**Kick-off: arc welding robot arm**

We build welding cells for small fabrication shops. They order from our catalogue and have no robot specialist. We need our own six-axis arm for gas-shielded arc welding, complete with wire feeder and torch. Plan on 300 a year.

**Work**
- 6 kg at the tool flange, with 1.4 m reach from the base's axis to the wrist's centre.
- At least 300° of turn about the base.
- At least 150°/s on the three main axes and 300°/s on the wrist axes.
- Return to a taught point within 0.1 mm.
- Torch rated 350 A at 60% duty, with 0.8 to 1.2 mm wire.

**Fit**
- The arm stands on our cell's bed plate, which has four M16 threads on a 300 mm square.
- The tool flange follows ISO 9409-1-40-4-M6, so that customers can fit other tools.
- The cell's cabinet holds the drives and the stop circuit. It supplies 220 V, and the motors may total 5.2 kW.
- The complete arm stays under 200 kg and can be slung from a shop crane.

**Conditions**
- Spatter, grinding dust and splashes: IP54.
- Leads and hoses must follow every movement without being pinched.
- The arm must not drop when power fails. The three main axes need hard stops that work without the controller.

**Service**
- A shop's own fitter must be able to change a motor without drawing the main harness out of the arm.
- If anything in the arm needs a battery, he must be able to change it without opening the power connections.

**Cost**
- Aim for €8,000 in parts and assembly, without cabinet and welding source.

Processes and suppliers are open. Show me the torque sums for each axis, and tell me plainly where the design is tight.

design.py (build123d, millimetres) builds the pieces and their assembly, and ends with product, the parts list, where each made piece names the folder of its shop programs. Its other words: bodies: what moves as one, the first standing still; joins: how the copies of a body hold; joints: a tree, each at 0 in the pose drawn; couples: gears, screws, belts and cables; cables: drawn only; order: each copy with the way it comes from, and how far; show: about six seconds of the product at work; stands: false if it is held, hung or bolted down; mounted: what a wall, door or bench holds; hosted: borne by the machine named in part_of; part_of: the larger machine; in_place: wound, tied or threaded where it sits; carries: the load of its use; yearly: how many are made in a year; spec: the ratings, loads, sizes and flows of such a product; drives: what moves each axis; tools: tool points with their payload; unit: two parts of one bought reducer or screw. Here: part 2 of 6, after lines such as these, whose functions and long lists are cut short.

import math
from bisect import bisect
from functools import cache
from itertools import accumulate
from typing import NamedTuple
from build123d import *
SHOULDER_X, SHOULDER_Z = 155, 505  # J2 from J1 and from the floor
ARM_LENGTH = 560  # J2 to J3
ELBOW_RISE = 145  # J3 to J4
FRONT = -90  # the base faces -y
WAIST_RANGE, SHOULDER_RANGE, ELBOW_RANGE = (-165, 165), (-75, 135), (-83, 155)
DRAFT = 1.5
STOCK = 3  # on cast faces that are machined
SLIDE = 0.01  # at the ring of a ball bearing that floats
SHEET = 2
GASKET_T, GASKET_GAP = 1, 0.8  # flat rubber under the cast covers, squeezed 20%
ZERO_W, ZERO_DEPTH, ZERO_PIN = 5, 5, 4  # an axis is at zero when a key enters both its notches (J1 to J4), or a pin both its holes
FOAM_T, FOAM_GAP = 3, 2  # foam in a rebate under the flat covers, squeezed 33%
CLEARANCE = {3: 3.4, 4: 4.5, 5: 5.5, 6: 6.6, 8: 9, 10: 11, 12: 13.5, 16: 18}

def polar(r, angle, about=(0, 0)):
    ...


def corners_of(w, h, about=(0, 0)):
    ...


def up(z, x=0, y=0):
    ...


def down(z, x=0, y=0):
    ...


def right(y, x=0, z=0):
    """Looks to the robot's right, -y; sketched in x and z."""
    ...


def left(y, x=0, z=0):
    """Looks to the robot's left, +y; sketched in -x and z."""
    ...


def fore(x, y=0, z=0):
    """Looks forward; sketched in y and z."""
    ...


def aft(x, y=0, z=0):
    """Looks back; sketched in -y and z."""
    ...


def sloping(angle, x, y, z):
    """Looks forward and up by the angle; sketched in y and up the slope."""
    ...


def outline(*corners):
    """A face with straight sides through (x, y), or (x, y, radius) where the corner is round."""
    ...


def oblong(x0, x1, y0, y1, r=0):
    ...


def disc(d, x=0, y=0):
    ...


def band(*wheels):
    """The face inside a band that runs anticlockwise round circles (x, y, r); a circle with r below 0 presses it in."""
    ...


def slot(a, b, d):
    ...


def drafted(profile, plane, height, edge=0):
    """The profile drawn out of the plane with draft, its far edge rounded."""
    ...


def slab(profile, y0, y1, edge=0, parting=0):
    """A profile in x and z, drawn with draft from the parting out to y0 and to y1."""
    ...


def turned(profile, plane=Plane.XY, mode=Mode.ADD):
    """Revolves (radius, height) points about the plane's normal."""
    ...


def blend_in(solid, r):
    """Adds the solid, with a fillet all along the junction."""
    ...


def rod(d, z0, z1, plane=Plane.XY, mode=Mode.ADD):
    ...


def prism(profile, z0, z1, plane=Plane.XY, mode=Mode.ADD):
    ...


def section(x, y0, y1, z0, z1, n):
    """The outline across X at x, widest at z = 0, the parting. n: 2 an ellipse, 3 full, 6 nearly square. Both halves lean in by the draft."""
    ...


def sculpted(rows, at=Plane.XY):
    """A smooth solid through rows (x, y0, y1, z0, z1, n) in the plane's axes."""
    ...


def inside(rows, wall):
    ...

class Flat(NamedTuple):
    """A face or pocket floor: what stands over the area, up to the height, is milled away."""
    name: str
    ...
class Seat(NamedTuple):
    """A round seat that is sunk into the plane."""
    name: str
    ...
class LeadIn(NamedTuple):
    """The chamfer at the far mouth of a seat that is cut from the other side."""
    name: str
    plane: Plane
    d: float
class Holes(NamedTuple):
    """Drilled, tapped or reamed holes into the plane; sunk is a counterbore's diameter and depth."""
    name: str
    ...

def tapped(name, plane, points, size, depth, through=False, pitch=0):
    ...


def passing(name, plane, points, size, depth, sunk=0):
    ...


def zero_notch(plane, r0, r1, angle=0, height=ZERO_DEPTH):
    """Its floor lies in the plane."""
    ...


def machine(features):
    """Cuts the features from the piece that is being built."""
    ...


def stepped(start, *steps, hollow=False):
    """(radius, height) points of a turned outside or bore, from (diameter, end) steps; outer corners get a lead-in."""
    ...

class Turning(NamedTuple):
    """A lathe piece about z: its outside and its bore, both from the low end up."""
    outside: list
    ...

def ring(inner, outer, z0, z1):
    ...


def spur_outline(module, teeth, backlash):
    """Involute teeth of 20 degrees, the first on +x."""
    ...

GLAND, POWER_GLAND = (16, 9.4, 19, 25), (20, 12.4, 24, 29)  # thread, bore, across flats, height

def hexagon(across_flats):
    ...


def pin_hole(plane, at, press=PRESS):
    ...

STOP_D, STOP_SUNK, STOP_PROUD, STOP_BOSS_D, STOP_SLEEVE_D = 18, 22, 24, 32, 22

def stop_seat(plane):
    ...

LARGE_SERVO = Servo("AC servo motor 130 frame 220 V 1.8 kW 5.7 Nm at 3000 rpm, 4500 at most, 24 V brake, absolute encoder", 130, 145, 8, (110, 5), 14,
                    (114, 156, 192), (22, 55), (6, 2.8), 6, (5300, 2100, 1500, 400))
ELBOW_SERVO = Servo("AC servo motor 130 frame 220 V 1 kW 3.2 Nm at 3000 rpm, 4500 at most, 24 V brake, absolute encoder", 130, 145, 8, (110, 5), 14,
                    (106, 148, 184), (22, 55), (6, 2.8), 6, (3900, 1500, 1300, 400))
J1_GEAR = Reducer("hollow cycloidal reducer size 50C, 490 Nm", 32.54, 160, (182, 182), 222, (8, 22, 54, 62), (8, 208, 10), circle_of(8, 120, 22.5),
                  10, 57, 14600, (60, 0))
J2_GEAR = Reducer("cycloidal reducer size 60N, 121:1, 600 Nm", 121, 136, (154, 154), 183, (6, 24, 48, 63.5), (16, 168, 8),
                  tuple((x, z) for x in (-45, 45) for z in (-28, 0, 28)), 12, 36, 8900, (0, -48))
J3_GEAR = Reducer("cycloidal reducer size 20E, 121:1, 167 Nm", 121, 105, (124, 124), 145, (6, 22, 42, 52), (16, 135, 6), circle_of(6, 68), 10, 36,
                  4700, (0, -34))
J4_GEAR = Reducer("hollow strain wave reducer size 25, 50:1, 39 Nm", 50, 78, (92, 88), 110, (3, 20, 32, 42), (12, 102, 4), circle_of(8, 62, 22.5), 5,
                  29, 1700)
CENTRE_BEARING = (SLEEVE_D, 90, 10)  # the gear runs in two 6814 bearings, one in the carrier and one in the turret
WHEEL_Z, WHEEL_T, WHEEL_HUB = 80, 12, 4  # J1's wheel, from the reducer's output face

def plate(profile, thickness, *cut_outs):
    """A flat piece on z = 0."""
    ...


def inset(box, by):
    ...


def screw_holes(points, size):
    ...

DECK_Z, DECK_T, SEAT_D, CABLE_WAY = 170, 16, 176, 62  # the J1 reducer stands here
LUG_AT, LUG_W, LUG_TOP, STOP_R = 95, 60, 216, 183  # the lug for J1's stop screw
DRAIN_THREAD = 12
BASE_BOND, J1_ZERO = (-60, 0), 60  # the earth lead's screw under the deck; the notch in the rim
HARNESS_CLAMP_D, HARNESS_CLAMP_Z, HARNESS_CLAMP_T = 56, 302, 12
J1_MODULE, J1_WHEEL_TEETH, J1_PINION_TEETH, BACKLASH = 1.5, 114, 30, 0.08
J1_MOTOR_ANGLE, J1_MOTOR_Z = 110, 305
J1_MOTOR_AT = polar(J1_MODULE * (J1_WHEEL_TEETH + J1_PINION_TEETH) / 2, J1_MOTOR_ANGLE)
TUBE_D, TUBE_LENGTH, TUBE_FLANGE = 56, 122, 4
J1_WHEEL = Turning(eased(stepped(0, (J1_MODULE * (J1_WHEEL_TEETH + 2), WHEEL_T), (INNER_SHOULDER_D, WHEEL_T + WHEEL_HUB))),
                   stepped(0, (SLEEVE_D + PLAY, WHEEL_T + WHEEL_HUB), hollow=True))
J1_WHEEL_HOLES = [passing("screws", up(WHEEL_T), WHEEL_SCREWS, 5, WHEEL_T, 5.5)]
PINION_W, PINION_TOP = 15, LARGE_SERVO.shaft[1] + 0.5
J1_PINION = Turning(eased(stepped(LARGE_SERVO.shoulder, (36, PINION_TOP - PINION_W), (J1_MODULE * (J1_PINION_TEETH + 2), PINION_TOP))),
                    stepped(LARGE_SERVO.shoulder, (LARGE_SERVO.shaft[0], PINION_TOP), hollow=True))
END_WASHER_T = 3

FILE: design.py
def make_j1_wheel():
    with BuildPart() as p:
        turned(J1_WHEEL.profile)
        prism(spur_outline(J1_MODULE, J1_WHEEL_TEETH, BACKLASH), 0, WHEEL_T + WHEEL_HUB, mode=Mode.INTERSECT)
        machine(J1_WHEEL_HOLES)
    return p.part


def make_j1_pinion():
    with BuildPart() as p:
        turned(J1_PINION.profile)
        prism(spur_outline(J1_MODULE, J1_PINION_TEETH, BACKLASH), 0, PINION_TOP, mode=Mode.INTERSECT)
        prism(LARGE_SERVO.keyway, 0, PINION_TOP, mode=Mode.SUBTRACT)
    return p.part


def make_end_washer():
    return plate(disc(30), END_WASHER_T, disc(CLEARANCE[LARGE_SERVO.end_screw]))


# ================================================================ turret
SKIRT_D, SKIRT_Z = 390, (238, 258)
TURRET_FOOT_D, TURRET_Z, TURRET_WALL = 334, 224, 7
HUB_D, HUB_Z = 248, 210  # a collar that shields the J1 reducer
HUMP_D, HUMP_Y, HUMP_TOP = 366, (-150, 33), 368
HOUSING_D, HOUSING_Y = 216, (-65, 6)
BOX_AT, BOX_SLOPE, BOX_SIZE, BOX_Y = (6, 351), 38, (124, 114), -158  # the cable box, tilted about y
STEP_X, STEP_Y, STEP_TOP = (-52, 70), (-102, 18), 454
POST_X, POST_Y, POST_Z = (96, 152), -58, 634  # the pad under the wire post
NECK = [(254, -24, 173, -140, 140, 2.5), (270, 6, 163, -126, 126, 2.5), (305, 28, 161, -113, 113, 2.5), (345, 30, 171, -91, 92, 2.8),
        (385, 33, 197, -63, 52, 3.5), (420, 45, 226, -61, 18, 5), (462, 66, 243, -59, 4, 6)]  # z, x0, x1, y0, y1, fullness
UPRIGHT = Plane((0, 0, 0), x_dir=(0, 0, 1), z_dir=(0, 1, 0))
J2_FACE_Y, J2_MOTOR_Y, MOTOR_BOSS_D = -80, 16, 176
J1_CASE_PLANE = Plane((0, 0, DECK_Z), x_dir=(*polar(1, J1_MOTOR_ANGLE), 0), z_dir=(0, 0, -1))
J2_PLANE = right(J2_FACE_Y, SHOULDER_X, SHOULDER_Z)
J1_MOTOR_PLANE, J2_MOTOR_PLANE = up(J1_MOTOR_Z, *J1_MOTOR_AT), left(J2_MOTOR_Y, SHOULDER_X, SHOULDER_Z)
COVER_PLANE = Plane((BOX_AT[0], BOX_Y, BOX_AT[1]), x_dir=(polar(1, BOX_SLOPE)[0], 0, polar(1, BOX_SLOPE)[1]), z_dir=(0, -1, 0))
BOX_SCREWS = corners_of(BOX_SIZE[0] - 18, BOX_SIZE[1] - 16)
SLEEVE_PLATE_W = 54
SLEEVE_PLANE = sloping(BOX_SLOPE, polar(BOX_SIZE[0] / 2, BOX_SLOPE, BOX_AT)[0], BOX_Y + SLEEVE_PLATE_W / 2,
                       polar(BOX_SIZE[0] / 2, BOX_SLOPE, BOX_AT)[1])
SLEEVE_PLATE_SCREWS = [(0, -BOX_SIZE[1] / 2 + 9), (0, BOX_SIZE[1] / 2 - 9)]
BEARING_Z = DECK_Z + WHEEL_Z + WHEEL_T + WHEEL_HUB
TUBE_SEAL, TUBE_SEAL_Z = (TUBE_D, 72, 8), BEARING_Z + 14
TURRET_GLANDS, TURRET_POWER_GLANDS = [(-28, -2), (8, -34)], [(-28, -34), (8, -2)]
STEP_HOLES = [(-36, -84), (-36, -72)]  # for the user's cable clip
FRONT_BUFFER, BACK_BUFFER, BACK_BUFFER_SIZE = right(-82, 160, 378), up(STEP_TOP, 18, -90), (16, 8)
# Seats for three DIN 580 M10 eyebolts: on a lug of the shoulder, on the hump and on the skirt. The robot is hoisted on three slings with
# J2 45 back and the forearm upright; it then hangs level, with under 70 kg on each
EYE_SEATS, EYE_THREAD, EYE_SEAT_D = [up(596, 72, -24), up(HUMP_TOP - 4, -125, -60), up(SKIRT_Z[1] - 4, *polar(175, 148))], (10, 18), 27
POST_SCREWS = [(108, -42), (108, -12)]
DOG_AT, DOG_TOP, DOG_SEAT = 5, SKIRT_Z[0] + 5, SKIRT_Z[1] - 4
DOG_SIZE, DOG_SUNK = (24, 44, 23), 7  # radial, along the rim, high; the ends of its pocket take the blow
DOG_PLAY = 0.3  # along the rim, in its pocket
DOG_CUTTER, DOG_CUTTER_AT = (80, 10), polar(STOP_R + 30, DOG_AT)  # the disc that faces the seat of its screws
DOG_PLANE = Plane((*polar(STOP_R, DOG_AT), DOG_TOP), x_dir=(*polar(1, DOG_AT), 0), z_dir=(0, 0, -1))
DOG_SCREWS = [(0, -9), (0, 9)]
GREASE_PLUG = (10, 10)
J1_PLUG = left(J1_MOTOR_AT[1] + 68, J1_MOTOR_AT[0] + 6, J1_MOTOR_Z - 26)
J2_PLUG = up(SHOULDER_Z + HOUSING_D / 2 - 9, SHOULDER_X + 33, -14)
# A plate on the casting, in front of the J2 and J3 motors, whose brakes leave with them. It is printed in black:
# SLING OR PROP THE ARM BEFORE TAKING OUT THIS MOTOR
WARNING_OUT, WARNING_SIZE, WARNING_SCREWS = 74.5, (15, 54), [(0, -21), (0, 21)]  # its middle, from the motor's axis
J2_WARNING = left(J2_MOTOR_Y, SHOULDER_X + WARNING_OUT, SHOULDER_Z)


def box_profile(wall=0):
    long, wide = BOX_SIZE[0] / 2 + 4 - 1.8 * wall, BOX_SIZE[1] / 2 + 4 - wall
    return Pos(*BOX_AT) * Rot(0, 0, BOX_SLOPE) * oblong(-long + 0.6 * wall, long + STOCK, -wide, wide, 8 + 2 * wall)


def step_profile(wall=0):
    """The block that carries the glands; its front slopes away from the lower arm, which lands on the buffer alone."""
    x0, x1, top = STEP_X[0] + wall, STEP_X[1] - wall, STEP_TOP + STOCK + 1 - 2 * wall
    return outline((x0, HUMP_TOP - 20 - wall, 8), (x1, HUMP_TOP - 20 - wall, 8), (x1, top - 34, 12), (x1 - 40, top, 8), (x0, top, 8))


def hump(wall=0):
    """The round cable room at the turret's rear and right, or with a wall its inside."""
    top, (y0, y1), floor = HUMP_TOP - wall, HUMP_Y, SKIRT_Z[1] - (2 if wall else 8)
    with BuildPart() as p:
        prism(outline((-200, y0 + wall), (48, y0 + wall, 70), (116 - wall, wall - 98, 12), (116 - wall, y1 - wall), (-200, y1 - wall)), floor,
              top + 5)
        rod(HUMP_D - 2 * wall, TURRET_Z, HUMP_TOP + 10, mode=Mode.INTERSECT)
        fillet(p.edges().filter_by(Axis.Z).filter_by(lambda e: e.center().X < -50), 22 - wall)
        add(slab(outline((-220, 240), (130 - wall, 240), (100 - wall, 335), (50, top), (-220, top)), y0 - 5, y1 + 5), mode=Mode.INTERSECT)
        if not wall:
            fillet(p.edges().filter_by(lambda e: e.bounding_box().min.Z > top - 6 and e.center().X < 0 and abs(e.center().Y) > 1), 7)
    return p.part


@cache
def turret_skin():
    (z0, z1), r, foot = SKIRT_Z, SKIRT_D / 2, TURRET_FOOT_D / 2
    x, y = J1_MOTOR_AT
    with BuildPart() as pad:
        add(slab(oblong(x - 70, x + 70, z1 - 6, J1_MOTOR_Z + 2 * STOCK + 1, 6), 0, y + 68 + STOCK, 4))
        rod(SKIRT_D - 18, z0, HUMP_TOP, mode=Mode.INTERSECT)
    with BuildPart() as trunk:
        add(sculpted(NECK, UPRIGHT))
        blend_in(hump(), 3)
    with BuildPart() as shoulder:
        add(slab(disc(HOUSING_D + 2, SHOULDER_X, SHOULDER_Z), HOUSING_Y[0] - STOCK, HOUSING_Y[1], 2))
        blend_in(slab(oblong(*POST_X, SHOULDER_Z + 75, POST_Z + STOCK + 1, 5), POST_Y, HOUSING_Y[1] - 1, 2), 3)
        u, v, top = EYE_SEATS[0].origin
        add(slab(oblong(u - 16, POST_X[0] + 12, SHOULDER_Z + 20, top + STOCK, 5), v - 17, 2, 2))
    with BuildPart() as p:
        turned([(0, HUB_Z - STOCK), (HUB_D / 2, HUB_Z - STOCK), (HUB_D / 2, TURRET_Z), (foot, TURRET_Z), (foot, z0 - 5, 6), (r, z0, 6),
                (r, z1 - 3, 6), (120, z1 + 6), (0, z1 + 6)])
        blend_in(trunk.part, 3)
        add(pad.part)
        add(drafted(box_profile(), right(0), STOCK - BOX_Y))
        add(slab(step_profile(), STEP_Y[0], 0, 2))
        add(slab(oblong(STEP_X[0], STEP_X[1] + 2, HUMP_TOP - 20, STEP_TOP + STOCK + 1, 8), HOUSING_Y[0] + 6, STEP_Y[1], 2))
        add(shoulder.part)
        add(slab(disc(MOTOR_BOSS_D, SHOULDER_X, SHOULDER_Z), 0, J2_MOTOR_Y + STOCK, 2))
        add(drafted(disc(STOP_BOSS_D + 2, FRONT_BUFFER.origin.X, FRONT_BUFFER.origin.Z), right(-40), STOCK - 40 - FRONT_BUFFER.origin.Y))
        rough_bore(right(HOUSING_Y[0], SHOULDER_X, SHOULDER_Z), *j2_bores(), (LARGE_SERVO.pilot[0], STOCK - HOUSING_Y[0]))
        rough_bore(J2_MOTOR_PLANE, (LARGE_SERVO.pilot[0], J2_MOTOR_Y + STOCK))
    return p.part


def box_window():
    """Stands out of the cable box as a core print."""
    return drafted(oblong(-44, 44, -38, 38, 14), COVER_PLANE.offset(-14), 50)


@cache
def turret_cable_room():
    """Box, hump, step and neck are one room"""
    w, clamp_top = TURRET_WALL, HARNESS_CLAMP_Z + HARNESS_CLAMP_T + 1
    with BuildPart() as p:
        add(hump(w))
        add(sculpted(inside([(SKIRT_Z[1] - 1, *NECK[1][1:]), *NECK[2:6]], w + 1), UPRIGHT))
        add(drafted(box_profile(w + 1), right(-1), -BOX_Y - 11))
        add(slab(step_profile(w), STEP_Y[0] + w, STEP_Y[1] - w, 4))
        rod(HOUSING_D - 2, -80, 80, right(0, SHOULDER_X, SHOULDER_Z), Mode.SUBTRACT)
        turned([(0, TURRET_Z), (103, TURRET_Z), (97, BEARING_Z + 8, 8), (56, BEARING_Z + 9, 5), (53, TUBE_SEAL_Z + 14, 5), (39, TUBE_SEAL_Z + 15, 4),
                (37, clamp_top, 3), (0, clamp_top)], mode=Mode.SUBTRACT)
        rod(STOP_BOSS_D, -STOP_SUNK - 23, 0, FRONT_BUFFER, Mode.SUBTRACT)
        turned([(0, -EYE_THREAD[1] - 9), (12, -EYE_THREAD[1] - 9, 5), (21, 0), (0, 0)], EYE_SEATS[1], Mode.SUBTRACT)
        prism(oblong(-56, 66, -62, 70, 20), -70, 12, J1_MOTOR_PLANE, Mode.SUBTRACT)
        add(box_window())
    return p.part


@cache
def turret_gear_room():
    """The room of wheel and pinion"""
    low, seat, flange, top = HUB_Z - STOCK, TURRET_Z - STOCK, J1_GEAR.flange / 2 - 1, HARNESS_CLAMP_Z + HARNESS_CLAMP_T + 2
    with BuildPart() as p:
        turned([(0, low), (flange, low), (flange - 0.5, seat), (87, seat), (86, BEARING_Z - STOCK, 3), (42.5, BEARING_Z - STOCK), (42, BEARING_Z + 7),
                (27, BEARING_Z + 7), (25, top), (0, top)])
        turned([(0, -68), (27, -68, 4), (28, -46), (0, -46)], J1_MOTOR_PLANE)
        prism(oblong(-61, 59, -49, 56, 44), -47, -12, J1_MOTOR_PLANE)
    return p.part


def turret_pocket():
    """Lightens the underside"""
    with BuildPart() as p:
        turned([(HUB_D / 2, TURRET_Z), (159, TURRET_Z), (158, SKIRT_Z[1] - 9, 5), (HUB_D / 2 - 4, SKIRT_Z[1] - 9, 5)])
        rod(72, -90, 0, J1_MOTOR_PLANE, Mode.SUBTRACT)
    return p.part


def rough_bore(plane, *steps):
    """Casts a stepped bore, (diameter, depth), with stock and draft."""
    profile, depth = [(0, 2 * STOCK)], -2 * STOCK
    for d, deep in steps:
        profile += [(d / 2 - STOCK + 1, -depth), (d / 2 - STOCK + 1 - (deep - STOCK - depth) * math.tan(math.radians(DRAFT + 0.5)), STOCK - deep)]
        depth = deep - STOCK
    turned([*profile, (0, -depth)], plane, Mode.SUBTRACT)


def j2_bores():
    top = HOUSING_Y[0] - J2_FACE_Y
    return [(J2_GEAR.flange + 2, J2_GEAR.stages[2] - top), (J2_GEAR.pilot[1], J2_GEAR.stages[3] + 1 - top),
            (J2_GEAR.output + 4, J2_GEAR.stages[3] + 8 - top)]


@cache
def turret_casting():
    with BuildPart() as p:
        add(turret_skin())
        add([turret_cable_room(), turret_gear_room(), turret_pocket()], mode=Mode.SUBTRACT)
    return p.part


def stepped_seats(plane, names, bores):
    floors = [0, *(depth for _, depth in bores)]
    return [Seat(name, plane.offset(-top), d, depth - top) for name, (d, depth), top in zip(names, bores, floors)]


def turret_features():
    under, side, m = down(HUB_Z), right(HOUSING_Y[0], SHOULDER_X, SHOULDER_Z), LARGE_SERVO
    gear_room = [(J1_GEAR.flange + 4, TURRET_Z), (J1_GEAR.pilot[1], TURRET_Z + 9), (178, BEARING_Z),
                 (CENTRE_BEARING[1] + SLIDE, BEARING_Z + CENTRE_BEARING[2] + 0.3), (TUBE_SEAL[1], TUBE_SEAL_Z + TUBE_SEAL[2]),
                 (TUBE_D + 4, HARNESS_CLAMP_Z - 1), (HARNESS_CLAMP_D, HARNESS_CLAMP_Z + HARNESS_CLAMP_T + 2)]
    sleeve_x, dog = BOX_SIZE[0] / 2, (DOG_SIZE[1] + DOG_PLAY) / 2
    return [
        Flat("collar", under, disc(HUB_D + 56), STOCK, True),
        *stepped_seats(under, ["J1 flange", "J1 case", "wheel's room", "centre bearing", "lip seal", "cable tube", "harness clamp"],
                       [(d, z - HUB_Z) for d, z in gear_room]),
        tapped("J1 case screws", J1_GEAR.seat(J1_CASE_PLANE, 2), J1_GEAR.case_points, 10, 21),
        Flat("room for the dog's buffers", DOG_PLANE.offset(DOG_SUNK), oblong(-13, 26, -40, 40, 7), DOG_TOP - DOG_SUNK - TURRET_Z),
        Flat("stop dog's pocket", DOG_PLANE, oblong(-12.5, 22, -dog, dog, 4.5), DOG_SUNK),
        passing("stop dog's screws", DOG_PLANE, DOG_SCREWS, 8, 16),
        zero_notch(down(TURRET_Z + ZERO_DEPTH), 155, 173, FRONT - J1_ZERO),
        Flat("J1 motor's face", J1_MOTOR_PLANE, oblong(-82, 70, -66.5, 80, 11), 3 * STOCK),
        Seat("J1 motor", J1_MOTOR_PLANE, m.pilot[0], 7),
        Seat("pinion's way", J1_MOTOR_PLANE.offset(-7), 60, 7),
        Flat("under the J1 grease plug", J1_PLUG, disc(22), STOCK),
        tapped("J1 grease plug", J1_PLUG, [(0, 0)], GREASE_PLUG[0], 14, True),
        tapped("J1 motor screws", J1_MOTOR_PLANE, m.screws, m.screw, 18),
        Flat("step", up(STEP_TOP), oblong(-66, 34, -114, 30, 11), STOCK + 2),
        tapped("glands", up(STEP_TOP), TURRET_GLANDS, GLAND[0], 15, True, 1.5),
        tapped("power glands", up(STEP_TOP), TURRET_POWER_GLANDS, POWER_GLAND[0], 15, True, 1.5),
        tapped("cable clip's holes", up(STEP_TOP), STEP_HOLES, 5, 6),
        tapped("rear buffer", BACK_BUFFER, [(0, 0)], 5, 8),
        Flat("wire post's seat", up(POST_Z), oblong(POST_X[0] - 12, POST_X[1] + 12, POST_Y - 6, 20, 11), STOCK + 2),
        tapped("wire post's screws", up(POST_Z), POST_SCREWS, 6, 12),
        *[Flat("eyebolt's seat", seat, disc(EYE_SEAT_D), 2 * STOCK) for seat in EYE_SEATS],
        *[tapped("eyebolt", seat, [(0, 0)], *EYE_THREAD) for seat in EYE_SEATS[:2]],
        tapped("eyebolt in the skirt", EYE_SEATS[2], [(0, 0)], EYE_THREAD[0], 23, True),
        Flat("under the J2 grease plug", J2_PLUG, disc(18), 10),
        tapped("J2 grease plug", J2_PLUG, [(0, 0)], GREASE_PLUG[0], 13),
        Holes("J2 grease way", J2_PLUG, [(0, 0)], 6, 41, "drill", True),
        Flat("shoulder's rim", side, disc(HOUSING_D + 4), STOCK),
        *stepped_seats(side, ["J2 flange", "J2 case", "J2 carrier's room", "J2 motor"], [*j2_bores(), (m.pilot[0], J2_MOTOR_Y - HOUSING_Y[0] + 0.5)]),
        tapped("J2 case screws", J2_GEAR.seat(J2_PLANE, 2), J2_GEAR.case_points, 8, 18),
        zero_notch(side.offset(-ZERO_DEPTH), 103, 114, 180),
        *stop_seat(FRONT_BUFFER),
        Flat("cover's face", COVER_PLANE, oblong(-69, 72, -64, 64, 11), STOCK + 1),
        Flat("sleeve plate's face", COVER_PLANE.offset(-SLEEVE_PLATE_W - 0.5), oblong(sleeve_x, sleeve_x + 23, -72, 74, 11), SLEEVE_PLATE_W + 0.5),
        Flat("harness's way", COVER_PLANE.offset(3 - SLEEVE_PLATE_W), oblong(sleeve_x - 32, sleeve_x + 12, -36, 36, 11), SLEEVE_PLATE_W - 3),
        tapped("cover screws", COVER_PLANE, BOX_SCREWS, 4, 8),
        Flat("J2 motor's face", J2_MOTOR_PLANE, disc(MOTOR_BOSS_D + 4), 3 * STOCK),
        LeadIn("J2 motor", J2_MOTOR_PLANE, m.pilot[0]),
        tapped("J2 motor screws", J2_MOTOR_PLANE, m.screws, m.screw, 18),
        tapped("warning plate's screws", J2_WARNING, WARNING_SCREWS, 4, 7),
        tapped("sleeve plate's screws", SLEEVE_PLANE, SLEEVE_PLATE_SCREWS, 5, 10),
    ]


@cache
def make_turret():
    with BuildPart() as p:
        add(turret_casting())
        machine(turret_features())
        rod(DOG_CUTTER[0], 0, DOG_CUTTER[1], up(DOG_SEAT, *DOG_CUTTER_AT), Mode.SUBTRACT)
    return p.part


def make_warning_plate():
    w, h = WARNING_SIZE
    return plate(oblong(-w / 2, w / 2, -h / 2, h / 2, 2), SHEET, *screw_holes(WARNING_SCREWS, 4))


def make_box_cover():
    """It laps over the edge of the sleeve plate."""
    long, wide = BOX_SIZE[0] / 2, BOX_SIZE[1] / 2
    return plate(oblong(-long, long + SHEET, -wide, wide, 4), SHEET, *screw_holes(BOX_SCREWS, 4))


SLEEVE_D_OUT = 40  # the black harness sleeve
STUB_D, STUB_WALL, STUB_LENGTH = 40, 1.5, 34  # the sleeve is clipped on this tube, which aims it past the rim of the lower arm
STUB_LEAN, STUB_TURN, CLIP_W = 45, 210, 9


def make_sleeve_plate():
    way = slot(polar(7, STUB_TURN), polar(-7, STUB_TURN), STUB_D - 4)
    return plate(oblong(-SLEEVE_PLATE_W / 2, SLEEVE_PLATE_W / 2, -BOX_SIZE[1] / 2, BOX_SIZE[1] / 2, 4), SHEET, way,
                 *screw_holes(SLEEVE_PLATE_SCREWS, 5))


def make_sleeve_stub():
    with BuildPart() as p:
        turned(ring(STUB_D - 2 * STUB_WALL, STUB_D, -STUB_D, STUB_LENGTH))
        split(bisect_by=sloping(90 + STUB_LEAN, 0, 0, 0))
    return p.part


def make_sleeve_clip():
    """With the sleeve's cuff under its band."""
    r = STUB_D / 2
    with BuildPart() as p:
        turned(ring(STUB_D, STUB_D + 4, 0, CLIP_W))
        prism(oblong(-8, 8, r + 1, r + 9, 2), 0, CLIP_W)
    return p.part


DOG_BUFFER = (14, 10)
DOG_BUFFERS = [right(-DOG_SIZE[1] / 2, 0, 8), left(DOG_SIZE[1] / 2, 0, 8)]
DOG_OUTLINE = oblong(-DOG_SIZE[0] / 2, DOG_SIZE[0] / 2, -DOG_SIZE[1] / 2, DOG_SIZE[1] / 2, 4.5)
DOG_HOLES = [tapped("screws", up(DOG_SIZE[2]), DOG_SCREWS, 8, DOG_SIZE[2], True), *(tapped("buffer", plane, [(0, 0)], 4, 5) for plane in DOG_BUFFERS)]


def make_stop_dog():
    with BuildPart() as p:
        prism(DOG_OUTLINE, 0, DOG_SIZE[2])
        machine(DOG_HOLES)
    return p.part


POST_T, POST_H, POST_FOOT, POST_W, POST_FACE, LINER_Z = 3, 66, 34, 62, 131, 48
POST_MID, LINER_HOLE = POST_Y + POST_W / 2, 16.3

INSULATOR_T, INSULATOR_SPIGOT = 3, 1.3  # one from each side of the post; they keep the live wire's coupling off the earthed arm
INSULATOR = Turning(stepped(-INSULATOR_SPIGOT, (16, 0), (24, INSULATOR_T)), stepped(-INSULATOR_SPIGOT, (12.2, INSULATOR_T), hollow=True))
COUPLING_GRIP = POST_T + 2 * INSULATOR_T


def make_wire_post():
    """An angle: its upright's front is x = 0, and its foot runs back."""
    t = POST_T
    with BuildPart() as p:
        prism(outline((-POST_FOOT, 0), (0, 0, 2 * t), (0, POST_H), (-t, POST_H), (-t, t, t), (-POST_FOOT, t)), -POST_W / 2, POST_W / 2, right(0))
        prism(screw_holes([(x - POST_FACE, y - POST_MID) for x, y in POST_SCREWS], 6), 0, t, mode=Mode.SUBTRACT)
        rod(LINER_HOLE, -t, 0, fore(0, 0, LINER_Z), Mode.SUBTRACT)
    return p.part


@cache
def make_liner_insulator():
    with BuildPart() as p:
        turned(INSULATOR.profile)
    return p.part


# ================================================================ lower arm
ARM_Y = (-148, -84)  # outer and inner face of the shank
ARM_FACE_Y, ARM_PARTING, ARM_WALL = -66, -94, 7
ARM_W, ARM_FOOT_D, ARM_HEAD_D = 138, 214, 158
TAPER_FROM, TAPER_TO_Y = 450, -121
J3_FACE_Y = -76
RECESS_Y, RECESS_PLATE_T = (-96, -92), 3  # floors at the shoulder and at the elbow
SHOULDER_RECESS, ELBOW_RECESS = (65, 108, 21), (49, -84, 15)  # radius round the axis; place and radius of the tip
SHOULDER_FLOOR, ELBOW_FLOOR = right(RECESS_Y[0]), right(RECESS_Y[1], 0, ARM_LENGTH)
RECESS_BEVEL = 3  # cast round the mouth of each recess, where the sleeve passes
# In each recess a hose clip squeezes the sleeve against the finger of a steel bracket, which aims it out of the recess
BRACKET_PLACES, BRACKET_SCREWS = (Pos(0, 70), Pos(0, -46) * Rot(0, 0, 180)), [(-5, 0), (9, 0)]
BRACKET_T, BRACKET_W, BRACKET_FOOT, GRIPPED_D = 3, 14, 38, SLEEVE_D_OUT - 2
BRACKET_BACK, FINGER_W, FINGER_AT, FINGER_SLOPE = -GRIPPED_D / 2 - BRACKET_T, 10, (14, 28), -20
SLEEVE_RING = Plane((0, *FINGER_AT), x_dir=(1, 0, 0), z_dir=(0, *polar(1, FINGER_SLOPE)))
BRACKET_HOLES = [[tuple((place * Pos(*at)).position)[:2] for at in BRACKET_SCREWS] for place in BRACKET_PLACES]
ARM_BOND = (-12, 42)  # the screw of the arm's earth lead
# In dimples at the tips of the recesses
ARM_DRAINS = Holes("drains", left(ARM_Y[1] + 2.5), [(0, 116), (0, ARM_LENGTH - 86)], 6.6, 5.5, "drill", True)
# Folding back, the hood would reach the shoulder before the elbow's stop reaches the arm. A steel block on the arm's rear edge, fitted with
# the hood, meets that stop first. The lower end of its pocket takes the blow; the screws only keep it in
ELBOW_STOP_R, ELBOW_STOP_AT, ELBOW_OVERRUN = 104, 46.5, 2
BLOCK_FACE_AT = ELBOW_STOP_AT + ELBOW_RANGE[1] + ELBOW_OVERRUN + math.degrees(math.asin(STOP_SLEEVE_D / 2 / ELBOW_STOP_R))
BLOCK_FACE = (93, 110)  # its ends, from J3
BLOCK_SIZE, BLOCK_CORNER, BLOCK_SOLE = (20, 44, 14), 4.5, 7  # across the arm, along it, high; the sole is the part with round corners
BLOCK_SUNK, BLOCK_PLAY, BLOCK_BACKING = 4, 0.3, 19
BLOCK_SEAT, BLOCK_SCREWS = aft(BLOCK_SUNK - ARM_W / 2, ARM_Y[1] - BLOCK_SIZE[0] / 2, ARM_LENGTH - 96), [(0, -12), (0, 4)]


def recess_profile(recess, inset=0):
    r, tip, tip_r = recess
    return band((0, 0, r - inset), (0, tip, tip_r - inset))


def arm_profile(wall=0):
    half, foot, head, low, high = ARM_W / 2 - wall, ARM_FOOT_D / 2 - wall, ARM_HEAD_D / 2 - wall, 90 + wall, 300 + wall
    z0 = math.sqrt((foot + low) ** 2 - (half + low) ** 2)
    z1 = ARM_LENGTH - math.sqrt((head + high) ** 2 - (half + high) ** 2)
    return band((0, 0, foot), (half + low, z0, -low), (half + high, z1, -high), (0, ARM_LENGTH, head), (-half - high, z1, -high),
                (-half - low, z0, -low))


ARM_TIP = ARM_LENGTH + ARM_HEAD_D / 2
TAPER_SLOPE = (TAPER_TO_Y - ARM_Y[0]) / (ARM_TIP - TAPER_FROM)
TAPER_FACE = Plane((0, ARM_Y[0] + TAPER_SLOPE * (ARM_LENGTH - TAPER_FROM), ARM_LENGTH), x_dir=(1, 0, 0), z_dir=(0, -1, TAPER_SLOPE))


def arm_taper(wall=0):
    """What is taken off the outer face towards the elbow; sketched in y and z."""
    return outline((ARM_Y[0] + wall, -ARM_FOOT_D), (ARM_Y[0] + wall, TAPER_FROM, 60), (TAPER_TO_Y + wall + 10 * TAPER_SLOPE, ARM_TIP + 10),
                   (-200, ARM_TIP + 10), (-200, -ARM_FOOT_D))


@cache
def arm_skin():
    with BuildPart() as p:
        extrude(right(ARM_PARTING) * arm_profile(), ARM_PARTING - ARM_Y[0] + 2, taper=DRAFT)
        prism(arm_taper(), -ARM_W, ARM_W, fore(0), Mode.SUBTRACT)
        fillet(p.edges().filter_by(lambda e: e.bounding_box().max.Y < TAPER_TO_Y + 1
                                   and not (e.geom_type == GeomType.LINE and abs((e % 0).X) > 0.99)), 5)
        for face, recess in ((right(ARM_Y[0]), SHOULDER_RECESS), (TAPER_FACE, ELBOW_RECESS)):
            extrude(face.offset(-RECESS_BEVEL - 2) * recess_profile(recess, 2), RECESS_BEVEL + 3, taper=-45, mode=Mode.SUBTRACT)
        add(slab(arm_profile(), ARM_PARTING, ARM_Y[1], 5, ARM_PARTING))
        add(slab(disc(ARM_FOOT_D - 1), ARM_PARTING, ARM_FACE_Y + STOCK, 0, ARM_PARTING))
        add(slab(disc(ARM_HEAD_D - 1, 0, ARM_LENGTH), ARM_PARTING, ARM_FACE_Y + STOCK, 0, ARM_PARTING))
        add([slab(disc(24, x, z), ARM_PARTING, ARM_DRAINS.plane.origin.Y, 2, ARM_PARTING) for x, z in ARM_DRAINS.points])
        rough_bore(left(ARM_FACE_Y), (J2_GEAR.pilot[0] + 4, 9))
        rough_bore(left(ARM_FACE_Y, 0, ARM_LENGTH), (J3_GEAR.pilot[0] + 4, 5))
    return p.part


def arm_recesses():
    """As cast; they stand out of the arm as core prints."""
    return [drafted(recess_profile(recess, 2), floor.offset(2.5), 80)
            for floor, recess in ((SHOULDER_FLOOR, SHOULDER_RECESS), (ELBOW_FLOOR, ELBOW_RECESS))]


@cache
def arm_room():
    """The arm is hollow from end to end, and opens into the two recesses."""
    with BuildPart() as p:
        prism(arm_profile(ARM_WALL + 1), -ARM_Y[1] + ARM_WALL, 160, right(0))
        prism(arm_taper(ARM_WALL), -ARM_W, ARM_W, fore(0), Mode.SUBTRACT)
        fillet(p.edges().filter_by(lambda e: e.bounding_box().min.Y > ARM_Y[1] - ARM_WALL - 0.1), 4)
        for floor, recess in ((SHOULDER_FLOOR, SHOULDER_RECESS), (ELBOW_FLOOR, ELBOW_RECESS)):
            prism(recess_profile(recess, 1), -10, 2.5, floor, Mode.SUBTRACT)
        (x, _, z), long = BLOCK_SEAT.origin, BLOCK_SIZE[1] / 2 + ARM_WALL
        add(drafted(oblong(x - 10, x + BLOCK_BACKING, z - long, z + long, 12), right(ARM_Y[1]), BLOCK_SIZE[0] + ARM_WALL, 8), mode=Mode.SUBTRACT)
        add(arm_recesses())
        prism([disc(16, x, z) for x, z in ARM_DRAINS.points], -ARM_DRAINS.depth, -21.5, ARM_DRAINS.plane)
    return p.part


@cache
def arm_casting():
    with BuildPart() as p:
        add(arm_skin())
        add(arm_room(), mode=Mode.SUBTRACT)
    return p.part


def arm_features():
    out = [tapped("earth screw", SHOULDER_FLOOR, [ARM_BOND], 5, 9)]
    for name, g, face, floor, recess, boss, bracket in (("J2", J2_GEAR, J2_FACE_Y, SHOULDER_FLOOR, SHOULDER_RECESS, ARM_FOOT_D, BRACKET_HOLES[0]),
                                                        ("J3", J3_GEAR, J3_FACE_Y, ELBOW_FLOOR, ELBOW_RECESS, ARM_HEAD_D, BRACKET_HOLES[1])):
        z, deep, web = floor.origin.Z, ARM_FACE_Y - face, face - floor.origin.Y
        out += [
            Flat(f"{name} boss", left(ARM_FACE_Y, 0, z), disc(boss + 56), STOCK, True),
            *stepped_seats(left(ARM_FACE_Y, 0, z), [f"{name} case's room", f"{name} carrier"], [(g.pilot[0] + 4, deep - 5), (g.output, deep)]),
            pin_hole(left(face, 0, z), g.dowel),
            zero_notch(left(ARM_FACE_Y - ZERO_DEPTH, 0, z), boss / 2 - 5, boss / 2 + 6),
            Flat(f"{name} recess", floor, recess_profile(recess), floor.origin.Y - ARM_Y[0] + 1),
            passing(f"{name} output screws", floor, g.output_screws, g.output_screw, web),
            tapped(f"{name} grease plug", floor, [(0, 0)], GREASE_PLUG[0], web, True),
            tapped(f"{name} sleeve bracket", floor, bracket, 5, 11),
        ]
    wide, long = ((size + BLOCK_PLAY) / 2 for size in BLOCK_SIZE[:2])
    return [*out, Flat("stop block's pocket", BLOCK_SEAT, oblong(-wide - BLOCK_CORNER, wide, -long, long, BLOCK_CORNER), BLOCK_SUNK + 2),
            tapped("stop block's screws", BLOCK_SEAT, BLOCK_SCREWS, 6, 13)]


@cache
def make_lower_arm():
    with BuildPart() as p:
        add(arm_casting())
        machine([ARM_DRAINS, *arm_features()])
    return p.part


BLOCK_HOLES = passing("screws", down(0), [(x, -y) for x, y in BLOCK_SCREWS], 6, BLOCK_SIZE[2])


def block_sole():
    wide, long, _ = BLOCK_SIZE
    return oblong(-wide / 2, wide / 2, -long / 2, long / 2, BLOCK_CORNER)


def block_profile():
    """Sketched in y and z. Its face lies on a radius of J3, and its back runs square to that, in line with the blow."""
    _, long, high = BLOCK_SIZE
    ends = [polar(r, BLOCK_FACE_AT, (0, ARM_LENGTH)) for r in BLOCK_FACE]
    heel, tip = ((z - BLOCK_SEAT.origin.Z, BLOCK_SEAT.origin.X - x) for x, z in ends)
    root = tip[0] - (tip[1] - high) / math.tan(math.radians(BLOCK_FACE_AT))
    return outline((-long / 2, 0), (long / 2, 0), heel, tip, (root, high, 8), (-long / 2, high))


def make_stop_block():
    """Its sole lies on z = 0."""
    wide, long, _ = BLOCK_SIZE
    with BuildPart() as p:
        prism(block_profile(), -wide / 2, wide / 2, fore(0))
        prism(oblong(-wide, wide, -long, long) - block_sole(), 0, BLOCK_SOLE, mode=Mode.SUBTRACT)
        machine([BLOCK_HOLES])
    return p.part


def make_recess_plate(g, recess, *small_screws):
    return plate(recess_profile(recess, 1), RECESS_PLATE_T, disc(12), *screw_holes(g.output_screws, g.output_screw), *screw_holes(small_screws, 5))


def bracket_upright():
    """From the end of its bend, sketched in y and z. Two nibs keep the clip on the finger."""
    half, root, end = FINGER_W / 2, 2 * BRACKET_T, CLIP_W / 2 + 0.3
    nib = half + 1.5
    finger = [(-8, -half), (end, -half), (end, -nib), (end + 3, -nib), (end + 3, nib), (end, nib), (end, half), (-22, half)]
    *front, heel = (tuple((Pos(*FINGER_AT) * Rot(0, 0, FINGER_SLOPE) * Pos(*at)).position)[:2] for at in finger)
    return outline((-BRACKET_W / 2, root), (BRACKET_W / 2, root), (BRACKET_W / 2, root + 9), *front, (*heel, 4))


@cache
def make_sleeve_bracket():
    t, back, end, half = BRACKET_T, BRACKET_BACK, BRACKET_BACK + BRACKET_FOOT, BRACKET_W / 2
    with BuildPart() as p:
        prism(outline((end, 0), (end, t), (back + t, t, t), (back + t, 2 * t), (back, 2 * t), (back, 0, 2 * t)), -half, half, right(0))
        prism(bracket_upright(), 0, t, fore(back))
        prism(screw_holes(BRACKET_SCREWS, 5), 0, t, mode=Mode.SUBTRACT)
    return p.part


@cache
def make_bracket_clip():
    """As it is drawn tight round the sleeve and the bracket's finger."""
    r, corners = GRIPPED_D / 2, [(BRACKET_BACK, side * FINGER_W / 2) for side in (1, -1)]
    loop = lambda grow: band((0, 0, r + grow), *((*at, grow) for at in corners))
    with BuildPart() as p:
        prism([loop(0.8), oblong(r, r + 7, -8, 8, 2)], -CLIP_W / 2, CLIP_W / 2)
        rod(6, 8, 13, left(0, r + 4))
        prism(loop(0.02), -CLIP_W / 2, CLIP_W / 2, mode=Mode.SUBTRACT)
    return p.part


# ================================================================ elbow
WEB_Y, WEB_R, ELBOW_WALL = (-65, 5), 86, 7
# The sloping face under the barrel: its distance from J3, its middle along the slope, its cover
CHIN_ANGLE, CHIN_OUT, CHIN_MID, CHIN_SIZE = -30, 125, 63, (62, 170)
BARREL_D, BARREL_X = 150, (158, 219)
ELBOW_BACK, BULKHEAD_T = -50, 12
# x, z from J4, y, fullness
GEARCASE = [(84, -70, 70, -66, 99, 4), (100, -70, 70, -66, 99, 4), (135, -70, 70, -67, 86, 3.2), (172, -70, 70, -69, 71, 2.1)]
ALONG_J4 = Plane((0, 0, ELBOW_RISE), x_dir=(1, 0, 0), z_dir=(0, 1, 0))
SIDE_BOX, SIDE_BOX_Y, SIDE_NOTCH_Y = [(58, 95), (142, 94), (159, 213), (58, 213)], -113, -92
SIDE_STEP = (-74, 136, 166, 82, 111, 6.5)  # at the box's lower front corner: its floor, then its outline
SADDLE_X, SADDLE_Y, SADDLE_Z = (22, 136), (-60, 76), 246  # carries the feeder's shelf
SHELF_SCREWS = [(35, -47), (123, -47), (123, 63), (98, 63)]  # all clear of the feeder, which is live
REAR_COVER = [(ELBOW_BACK + STOCK, -70.3, 70.3, -66.3, 99.3, 4), (-85, -68, 68, -64, 97, 4), (-101, -65, 65, -61, 94, 4), (-111, -58, 58, -54, 87, 4),
              (-115, -49, 49, -45, 78, 4)]
BACK_PLANE = aft(ELBOW_BACK, 0, ELBOW_RISE)
REAR_SCREWS = [(46, -46), (46, 46), (-57, -54.5), (-57, 54.5)]
J3_PLANE, J3_MOTOR_PLANE = right(J3_FACE_Y), left(WEB_Y[1])
J3_WARNING = left(WEB_Y[1], WARNING_OUT)
J4_FACE_X, J4_MOTOR_Y, J4_PLATE_T = 208, 59, 5
J4_PLANE = fore(J4_FACE_X, 0, ELBOW_RISE)
J4_MOTOR_PLANE = aft(ELBOW_BACK, J4_MOTOR_Y, ELBOW_RISE)
J4_PLATE_SCREWS = corners_of(26, 80, (2, 0))
SHAFT_BEARING = (35, 47, 7)
WRIST_SOCKETS = [(42, -15), (42, 15)]  # the wrist's power and signal leads unplug here when the J4 belt is changed
J4_SOCKETS = [(25, 40), (-4, 48)]  # the J4 motor's power and encoder leads plug in beside them
J4_LEAD_WAY = (21, 39, 21, 47, 6.5)  # they come out through this corner of the motor's way, and leave with the motor
BOND_AT = (79, -42)  # the hood's earth lead on the saddle
ELBOW_GLAND, ELBOW_POWER_GLAND = (-136, 44), (-108, 18)
ELBOW_BUFFER = right(-76, *polar(ELBOW_STOP_R, ELBOW_STOP_AT))
J3_PLUG = aft(STOCK - WEB_R, -9)  # grease goes in here, and out at the lower arm's plug
ELBOW_VENT = tapped("breather", right(WEB_Y[0], 96, 85), [(0, 0)], 6, ELBOW_WALL + 1, True)  # sheltered under the side box
J4_ZERO_X = 196  # the notch runs from here across the barrel's end and the J4 flange
FITTING_PLANE, FITTING_SCREWS = right(SIDE_NOTCH_Y, 104, 139), corners_of(46, 50)
ZERO_PLATE_HOLE = Holes("zero plate's rivet", right(-BARREL_D / 2, 214, ELBOW_RISE), [(0, 7)], 2.5, 3)
FEEDER_SOCKET, GAS_OUTLET = right(SIDE_BOX_Y, 80, 189), right(SIDE_BOX_Y, 124, 190)
FEEDER_FLANGE, FEEDER_FLANGE_T, FEEDER_SOCKET_SCREWS = 30, 2.5, corners_of(23, 23)
GAS_THREAD, GAS_SHANK, HOSE_D, HOSE_GRIP, HOSE_RISE, HOSE_REACH = 14, 24, 8, 14, 26, 21  # the hose elbow, with a collet at each end
# The harness's welding lead makes one wide turn under the J4 shaft, and is crimped into an insulated feed-through behind the side box.
# The lead to the feeder is bolted on outside, and runs aft in a trough, where a clip holds it out of the lower arm's sweep
WELD_LEAD_D, LEAD_TURN_R, LEAD_TURN_AT, LEAD_TURN_DIP = 18, 57, (91, 8, 106), 5
TROUGH_SLOPE, TROUGH_LENGTH, TROUGH_DEPTH = 14, 80, 12  # the depth is also its half width, and the height of the lead's middle
TROUGH_MOUTH = (-TROUGH_LENGTH - 12, 14 - TROUGH_LENGTH, -TROUGH_DEPTH, -2.5, 4.3)  # its lower side runs out through the web's rear edge
TROUGH_PLANE = Plane((36, -56, 109), x_dir=(polar(1, TROUGH_SLOPE)[0], 0, polar(1, TROUGH_SLOPE)[1]), z_dir=(0, -1, 0))
THROUGH_PLANE, THROUGH_SEAT, THROUGH_SCREWS = TROUGH_PLANE.offset(-4), (-25, 17, -27, 27, 9), [(0, -20.5), (0, 20.5)]
THROUGH_D, THROUGH_LENGTH, THROUGH_FLANGE_T, THROUGH_COLLAR = 24, 24, 3, (26, 6.3)
LEAD_CLIP_X, LEAD_CLIP_W, LEAD_CLIP_TAIL, LEAD_CLIP_T = -56, 12, 18, 1.6
CHIN_SCREWS = corners_of(CHIN_SIZE[0] - 14, CHIN_SIZE[1] - 14)
CHIN_WINDOW, CHIN_REBATE = (-17, 17, -26, 58, 9), (-24, 24, -33, 65, 16)


def on_chin(out, along):
    return polar(along, CHIN_ANGLE + 90, polar(out, CHIN_ANGLE))


CHIN_PLANE = sloping(CHIN_ANGLE, on_chin(CHIN_OUT, CHIN_MID)[0], sum(WEB_Y) / 2, on_chin(CHIN_OUT, CHIN_MID)[1])


def web_profile(wall=0):
    r, out = 8, CHIN_OUT + STOCK + 1 - 1.6 * wall
    low = ((r + wall - WEB_R) - (out - r) * math.sin(math.radians(CHIN_ANGLE))) / math.cos(math.radians(CHIN_ANGLE))
    return band((0, 0, WEB_R - wall), (*on_chin(out - r, low), r), (*on_chin(out - r, 166 - 4 * wall), r), (150 - 3 * wall, 120, r),
                (wall - 34, 110, r), (*polar(WEB_R + 12, 123.5), -12 - wall))


def gearcase(rows, back):
    """The sculpted nose, and its first section drawn straight back."""
    return [sculpted(rows, ALONG_J4), Solid.extrude(Face(ALONG_J4 * section(*rows[0])), Vector(back - rows[0][0], 0, 0))]


@cache
def elbow_skin():
    x0, x1 = BARREL_X
    with BuildPart() as p:
        add(gearcase(GEARCASE, ELBOW_BACK - STOCK))
        turned([(0, x0 - 8), (BARREL_D / 2 - 12, x0 - 8), (BARREL_D / 2, x0 + 6, 14), (BARREL_D / 2, x1 + STOCK), (0, x1 + STOCK)],
               fore(0, 0, ELBOW_RISE))
        blend_in(drafted(outline(*((x, z, 8) for x, z in SIDE_BOX)), right(0), STOCK - SIDE_BOX_Y), 6)
        add(slab(web_profile(), WEB_Y[0], WEB_Y[1] + STOCK, 2))
        add(slab(oblong(*SADDLE_X, ELBOW_RISE, SADDLE_Z + STOCK + 1, 6), *SADDLE_Y, 3))
        add(drafted(disc(STOP_BOSS_D + 1, ELBOW_BUFFER.origin.X, ELBOW_BUFFER.origin.Z), right(-50), STOCK - 50 - ELBOW_BUFFER.origin.Y))
        rough_bore(right(WEB_Y[0] + 1), *j3_bores(), (ELBOW_SERVO.pilot[0], STOCK - WEB_Y[0] - 1))
        rough_bore(J3_MOTOR_PLANE, (ELBOW_SERVO.pilot[0], WEB_Y[1] + STOCK))
    return p.part


def j4_bores():
    front = BARREL_X[1] - J4_FACE_X
    return [(138, front + J4_GEAR.stages[2]), (J4_GEAR.pilot[1], front + J4_GEAR.stages[3] + 1)]


@cache
def elbow_room():
    """Gearcase, saddle, side box and web are one room"""
    w, back = ELBOW_WALL, ELBOW_BACK + BULKHEAD_T
    with BuildPart() as p:
        add(gearcase(inside([*GEARCASE[:3], (158, -69, 69, -67, 75, 2.4)], w), back))
        add(slab(oblong(SADDLE_X[0] + w, SADDLE_X[1] - w, ELBOW_RISE + 20, SADDLE_Z - 17, 8), SADDLE_Y[0] + w + 2, SADDLE_Y[1] - w - 2, 5))
        prism(oblong(68, 134, 105, 203, 10), 30, -SIDE_NOTCH_Y - 10, right(0))
        prism(oblong(68, 140, 177, 203, 10), 30, -SIDE_BOX_Y - 9, right(0))
        prism((web_profile(w + 1) - disc(2 * WEB_R - 8)) & oblong(30, 200, -100, 110), 4, -WEB_Y[0] - w, right(0))
        rod(STOP_BOSS_D, -STOP_SUNK - 23, 0, ELBOW_BUFFER, Mode.SUBTRACT)
        for behind in (oblong(-TROUGH_LENGTH - 12, 0, -20, 19, 8), oblong(LEAD_CLIP_X - 15, 0, 0, LEAD_CLIP_TAIL + 14, 14)):
            prism(behind, -w - 1, TROUGH_DEPTH, TROUGH_PLANE, Mode.SUBTRACT)
        prism(oblong(*inset(THROUGH_SEAT, -w)), -w - 1, 2 * TROUGH_DEPTH, THROUGH_PLANE, Mode.SUBTRACT)
        rod(J4_GEAR.pilot[1] - 5, 150, BARREL_X[1], fore(0, 0, ELBOW_RISE))
        rod(j4_bores()[0][0] - 5, STOCK - j4_bores()[0][1], STOCK, fore(BARREL_X[1], 0, ELBOW_RISE))
        bore = SHAFT_BEARING[1] / 2
        turned([(0, -BULKHEAD_T - 1), (bore + 2.5, -BULKHEAD_T - 1), (bore - 4.5, 6 - BULKHEAD_T), (bore - 4.5, STOCK), (0, STOCK)], BACK_PLANE)
    return p.part


def j3_bores():
    top = WEB_Y[0] + 1 - J3_FACE_Y
    return [(J3_GEAR.flange + 2, J3_GEAR.stages[2] - top), (J3_GEAR.pilot[1], J3_GEAR.stages[3] + 1 - top)]


@cache
def elbow_casting():
    with BuildPart() as p:
        add(elbow_skin())
        add(elbow_room(), mode=Mode.SUBTRACT)
    return p.part


def elbow_features():
    side, front, m = right(WEB_Y[0] + 1), fore(BARREL_X[1], 0, ELBOW_RISE), ELBOW_SERVO
    return [
        Flat("J3 motor's face", J3_MOTOR_PLANE, outline((-176, 66, 11), (-108, -100, 11), (100, -100, 11), (100, 66, 11)), STOCK),
        LeadIn("J3 motor", J3_MOTOR_PLANE, m.pilot[0]),
        tapped("J3 motor screws", J3_MOTOR_PLANE, m.screws, m.screw, 18),
        tapped("warning plate's screws", J3_WARNING, WARNING_SCREWS, 4, 7),
        tapped("gland", J3_MOTOR_PLANE, [ELBOW_GLAND], GLAND[0], 10, True, 1.5),
        tapped("power gland", J3_MOTOR_PLANE, [ELBOW_POWER_GLAND], POWER_GLAND[0], 10, True, 1.5),
        Flat("elbow's rim", side, disc(ARM_HEAD_D + 4), STOCK),
        *stepped_seats(side, ["J3 flange", "J3 case", "J3 motor"], [*j3_bores(), (m.pilot[0], WEB_Y[1] - WEB_Y[0] - 0.5)]),
        tapped("J3 case screws", J3_GEAR.seat(J3_PLANE, 2), J3_GEAR.case_points, 6, 17),
        zero_notch(side.offset(-ZERO_DEPTH), 77, 92, 180, ZERO_DEPTH + 1),
        zero_notch(right(2.5 - BARREL_D / 2, 0, ELBOW_RISE), J4_ZERO_X, BARREL_X[1] + 5, height=3),
        *stop_seat(ELBOW_BUFFER),
        Flat("side box", right(SIDE_BOX_Y), oblong(46, 172, 82, 226, 11), STOCK),
        Flat("sleeve fitting's notch", FITTING_PLANE, oblong(-62, 30, -30, 30, 7), SIDE_NOTCH_Y - SIDE_BOX_Y),
        Flat("welding lead's trough", TROUGH_PLANE, oblong(-TROUGH_LENGTH, 0, -TROUGH_DEPTH, TROUGH_DEPTH, 6.5), TROUGH_DEPTH),
        Flat("trough's mouth", TROUGH_PLANE, oblong(*TROUGH_MOUTH), TROUGH_DEPTH),
        Flat("feed-through's seat", THROUGH_PLANE, oblong(*THROUGH_SEAT), 20),
        Seat("feed-through", THROUGH_PLANE, THROUGH_D, ELBOW_WALL + 2),
        tapped("feed-through's screws", THROUGH_PLANE, THROUGH_SCREWS, 4, ELBOW_WALL + 2, True),
        Flat("lead clip's seat", TROUGH_PLANE, oblong(LEAD_CLIP_X - 8.5, LEAD_CLIP_X + 8.5, -TROUGH_DEPTH, LEAD_CLIP_TAIL + 7.5, 6.5), TROUGH_DEPTH),
        tapped("lead clip's screw", TROUGH_PLANE, [(LEAD_CLIP_X, LEAD_CLIP_TAIL)], 5, ELBOW_WALL + 2, True),
        Flat("step in the side box", right(SIDE_STEP[0]), oblong(*SIDE_STEP[1:]), SIDE_STEP[0] - SIDE_BOX_Y),
        Seat("sleeve fitting", FITTING_PLANE, 46, 12),
        tapped("sleeve fitting's screws", FITTING_PLANE, FITTING_SCREWS, 4, 11, True),
        Holes("feeder socket", FEEDER_SOCKET, [(0, 0)], 18, 10, "drill", True),
        tapped("feeder socket's screws", FEEDER_SOCKET, FEEDER_SOCKET_SCREWS, 3, 6.5),
        tapped("gas outlet", GAS_OUTLET, [(0, 0)], GAS_THREAD, 10, True, 1.5),
        Flat("barrel's face", front, disc(BARREL_D + 56), STOCK, True),
        *stepped_seats(front, ["J4 flange's room", "J4 reducer"], j4_bores()),
        tapped("J4 case screws", J4_GEAR.seat(J4_PLANE, 2), J4_GEAR.case_points, 4, 10),
        Flat("rear face", BACK_PLANE, oblong(-125, 92, -73, 96, 25), STOCK, True),
        Seat("shaft bearing", BACK_PLANE, SHAFT_BEARING[1] + SLIDE, BULKHEAD_T + 1),
        Flat("under the J3 grease plug", J3_PLUG, disc(18), STOCK + 1),
        tapped("J3 grease plug", J3_PLUG, [(0, 0)], GREASE_PLUG[0], 13),
        Holes("J3 grease way", J3_PLUG, [(0, 0)], 6, 30, "drill", True),
        Flat("J4 motor's way", J4_MOTOR_PLANE.offset(-BULKHEAD_T - 1), oblong(-32, 32, -34, 34, 12), BULKHEAD_T + 1),
        Flat("J4 leads' way", J4_MOTOR_PLANE.offset(-BULKHEAD_T - 1), oblong(*J4_LEAD_WAY), BULKHEAD_T + 1),
        tapped("wrist and J4 sockets", BACK_PLANE, [*WRIST_SOCKETS, *J4_SOCKETS], 20, BULKHEAD_T + 1, True, 1.5),
        tapped("motor plate's screws", J4_MOTOR_PLANE, J4_PLATE_SCREWS, 5, BULKHEAD_T + 1, True),
        tapped("rear cover's screws", BACK_PLANE, REAR_SCREWS, 5, 11),
        Flat("saddle", up(SADDLE_Z), oblong(0, 160, -84, 100, 25), STOCK + 2, True),
        tapped("shelf screws", up(SADDLE_Z), SHELF_SCREWS, 6, 13.5),
        tapped("bonding screw", up(SADDLE_Z), [BOND_AT], 5, 10),
        Flat("chin", CHIN_PLANE, oblong(-46, 48, -104, CHIN_SIZE[1] / 2 + 2, 7), STOCK + 2),
        Flat("chin window", CHIN_PLANE.offset(-12), oblong(*CHIN_WINDOW), 12),
        Flat("gasket's rebate", CHIN_PLANE.offset(-FOAM_GAP), oblong(*CHIN_REBATE), FOAM_GAP),
        tapped("chin cover's screws", CHIN_PLANE, CHIN_SCREWS, 4, 11),
    ]


@cache
def make_elbow_housing():
    with BuildPart() as p:
        add(elbow_casting())
        machine([ELBOW_VENT, ZERO_PLATE_HOLE, *elbow_features()])
    return p.part


def make_chin_cover():
    w, h = CHIN_SIZE
    return plate(oblong(-w / 2, w / 2, -h / 2, h / 2, 3), SHEET, *screw_holes(CHIN_SCREWS, 4))


REAR_WALL, REAR_GRIP, REAR_BOSS_D = 4.5, 21, 15


@cache
def rear_cover_room():
    depth = ELBOW_BACK - REAR_COVER[-1][0]
    with BuildPart() as p:
        add(sculpted([(x + REAR_WALL * (x < -105) + 2 * (x > -60), *rest) for x, *rest in inside(REAR_COVER, REAR_WALL)], ALONG_J4))
        for x, y in REAR_SCREWS:
            prism(slot((x, y), (1.14 * x, 1.2 * y), REAR_BOSS_D), -2 * STOCK, depth, BACK_PLANE, Mode.SUBTRACT)
    return p.part


@cache
def rear_cover_casting():
    with BuildPart() as p:
        add(sculpted(REAR_COVER, ALONG_J4))
        add(rear_cover_room(), mode=Mode.SUBTRACT)
    return p.part


def rear_cover_features():
    depth = ELBOW_BACK - REAR_COVER[-1][0]
    return [Flat("rim", fore(ELBOW_BACK, 0, ELBOW_RISE), oblong(-92, 125, -96, 96, 25), STOCK, True),
            passing("screws", BACK_PLANE.offset(depth), REAR_SCREWS, 5, depth, depth - REAR_GRIP)]


@cache
def make_rear_cover():
    with BuildPart() as p:
        add(rear_cover_casting())
        machine(rear_cover_features())
    return p.part


def rim_gasket(cover, plane):
    """The print of a cover's rim, which lies in the plane."""
    rim = plane.to_local_coords(cover).faces().sort_by(Axis.Z)[0]
    with BuildPart() as p:
        extrude(rim, GASKET_T, dir=(0, 0, 1))
    return p.part


def make_rear_gasket():
    return rim_gasket(make_rear_cover(), BACK_PLANE)


WRIST_PLUG_THREAD, WRIST_PLUG_GRIP, WRIST_PLUG_END = 18, 8, 30


def make_wrist_socket():
    with BuildPart() as p:
        turned([(0, -BULKHEAD_T), (10, -BULKHEAD_T), (10, 0), (WRIST_PLUG_THREAD / 2, 0), (WRIST_PLUG_THREAD / 2, 4 + WRIST_PLUG_GRIP),
                (0, 4 + WRIST_PLUG_GRIP)])
        prism(hexagon(23), 0, 3.5)
    return p.part


def make_wrist_plug():
    r, face = WRIST_PLUG_THREAD / 2, 4 + WRIST_PLUG_GRIP
    with BuildPart() as p:
        turned([(0, face), (r, face), (r, 4), (11, 4), (11, 18), (9.5, 19), (8.5, WRIST_PLUG_END), (0, WRIST_PLUG_END)])
    return p.part


FITTING_RISE, FITTING_REACH, FITTING_DEPTH, FITTING_BORE, FITTING_BEND = 22, 34, 11, 38, 26


def make_sleeve_fitting():
    """A split flanged elbow that the leads run through; the sleeve leaves along -x. Throat and mouth are eased, so that they cut the corner."""
    r, throat = FITTING_BORE / 2, (-FITTING_BEND, 0, FITTING_RISE - FITTING_BEND)
    with BuildPart() as p:
        prism(oblong(-28, 28, -29.5, 29.5, 6), 0, 4)
        rod(45.5, -FITTING_DEPTH, 0)
        turned([(0, -26), (21, -26, 6), (21, FITTING_REACH), (0, FITTING_REACH)], aft(0, 0, FITTING_RISE))
        prism(oblong(-22, 22, -21.5, 21.5, 12), 4, FITTING_RISE)
        turned([(0, -22), (r, -22, 10), (r, FITTING_REACH), (0, FITTING_REACH)], aft(0, 0, FITTING_RISE), Mode.SUBTRACT)
        turned([(0, -FITTING_DEPTH), (r + 3, -FITTING_DEPTH), (r + 0.5, 0), (r + 0.5, FITTING_RISE), (0, FITTING_RISE)], mode=Mode.SUBTRACT)
        revolve(up(throat[2]) * disc(FITTING_BORE - 0.5), Axis(throat, (0, -1, 0)), 90, mode=Mode.SUBTRACT)
        prism(screw_holes(FITTING_SCREWS, 4), 0, 4, mode=Mode.SUBTRACT)
    return p.part


def push_in_elbow(thread, shank):
    """A body on z = 0 whose hose leaves along -x, out of a collet."""
    r, leg = HOSE_D / 2 + 3, aft(0, 0, HOSE_RISE)
    turned([(0, -shank), (thread / 2, -shank), (thread / 2, 0), (r - 0.5, 0), (r - 0.5, HOSE_RISE + r + 0.5, 3.5), (0, HOSE_RISE + r + 0.5)])
    prism(hexagon(thread + 4), 0, 4)
    turned([(0, 0), (r - 1, 0), (r - 1, HOSE_REACH - 3), (r - 2, HOSE_REACH - 3), (r - 2, HOSE_REACH - 1.5), (r - 0.5, HOSE_REACH - 1.5),
            (r - 0.5, HOSE_REACH), (0, HOSE_REACH)], leg)
    rod(6, -shank, HOSE_RISE + 4, mode=Mode.SUBTRACT)
    rod(5.5, 0, HOSE_REACH, leg, Mode.SUBTRACT)
    rod(HOSE_D, HOSE_REACH - HOSE_GRIP, HOSE_REACH, leg, Mode.SUBTRACT)


def make_drain_elbow():
    with BuildPart() as p:
        push_in_elbow(DRAIN_THREAD, 9)
    return p.part


def make_hose_elbow():
    """Its shank stands through the wall, and takes the harness's gas hose in a second collet."""
    with BuildPart() as p:
        push_in_elbow(GAS_THREAD, GAS_SHANK)
        rod(HOSE_D, -GAS_SHANK, HOSE_GRIP - GAS_SHANK, mode=Mode.SUBTRACT)
        turned(ring(HOSE_D + 2, GAS_THREAD + 1, 1.5 - GAS_SHANK, 3 - GAS_SHANK), mode=Mode.SUBTRACT)
    return p.part


FEEDER_PLUG_RISE, FEEDER_PLUG_REACH = 17, 58
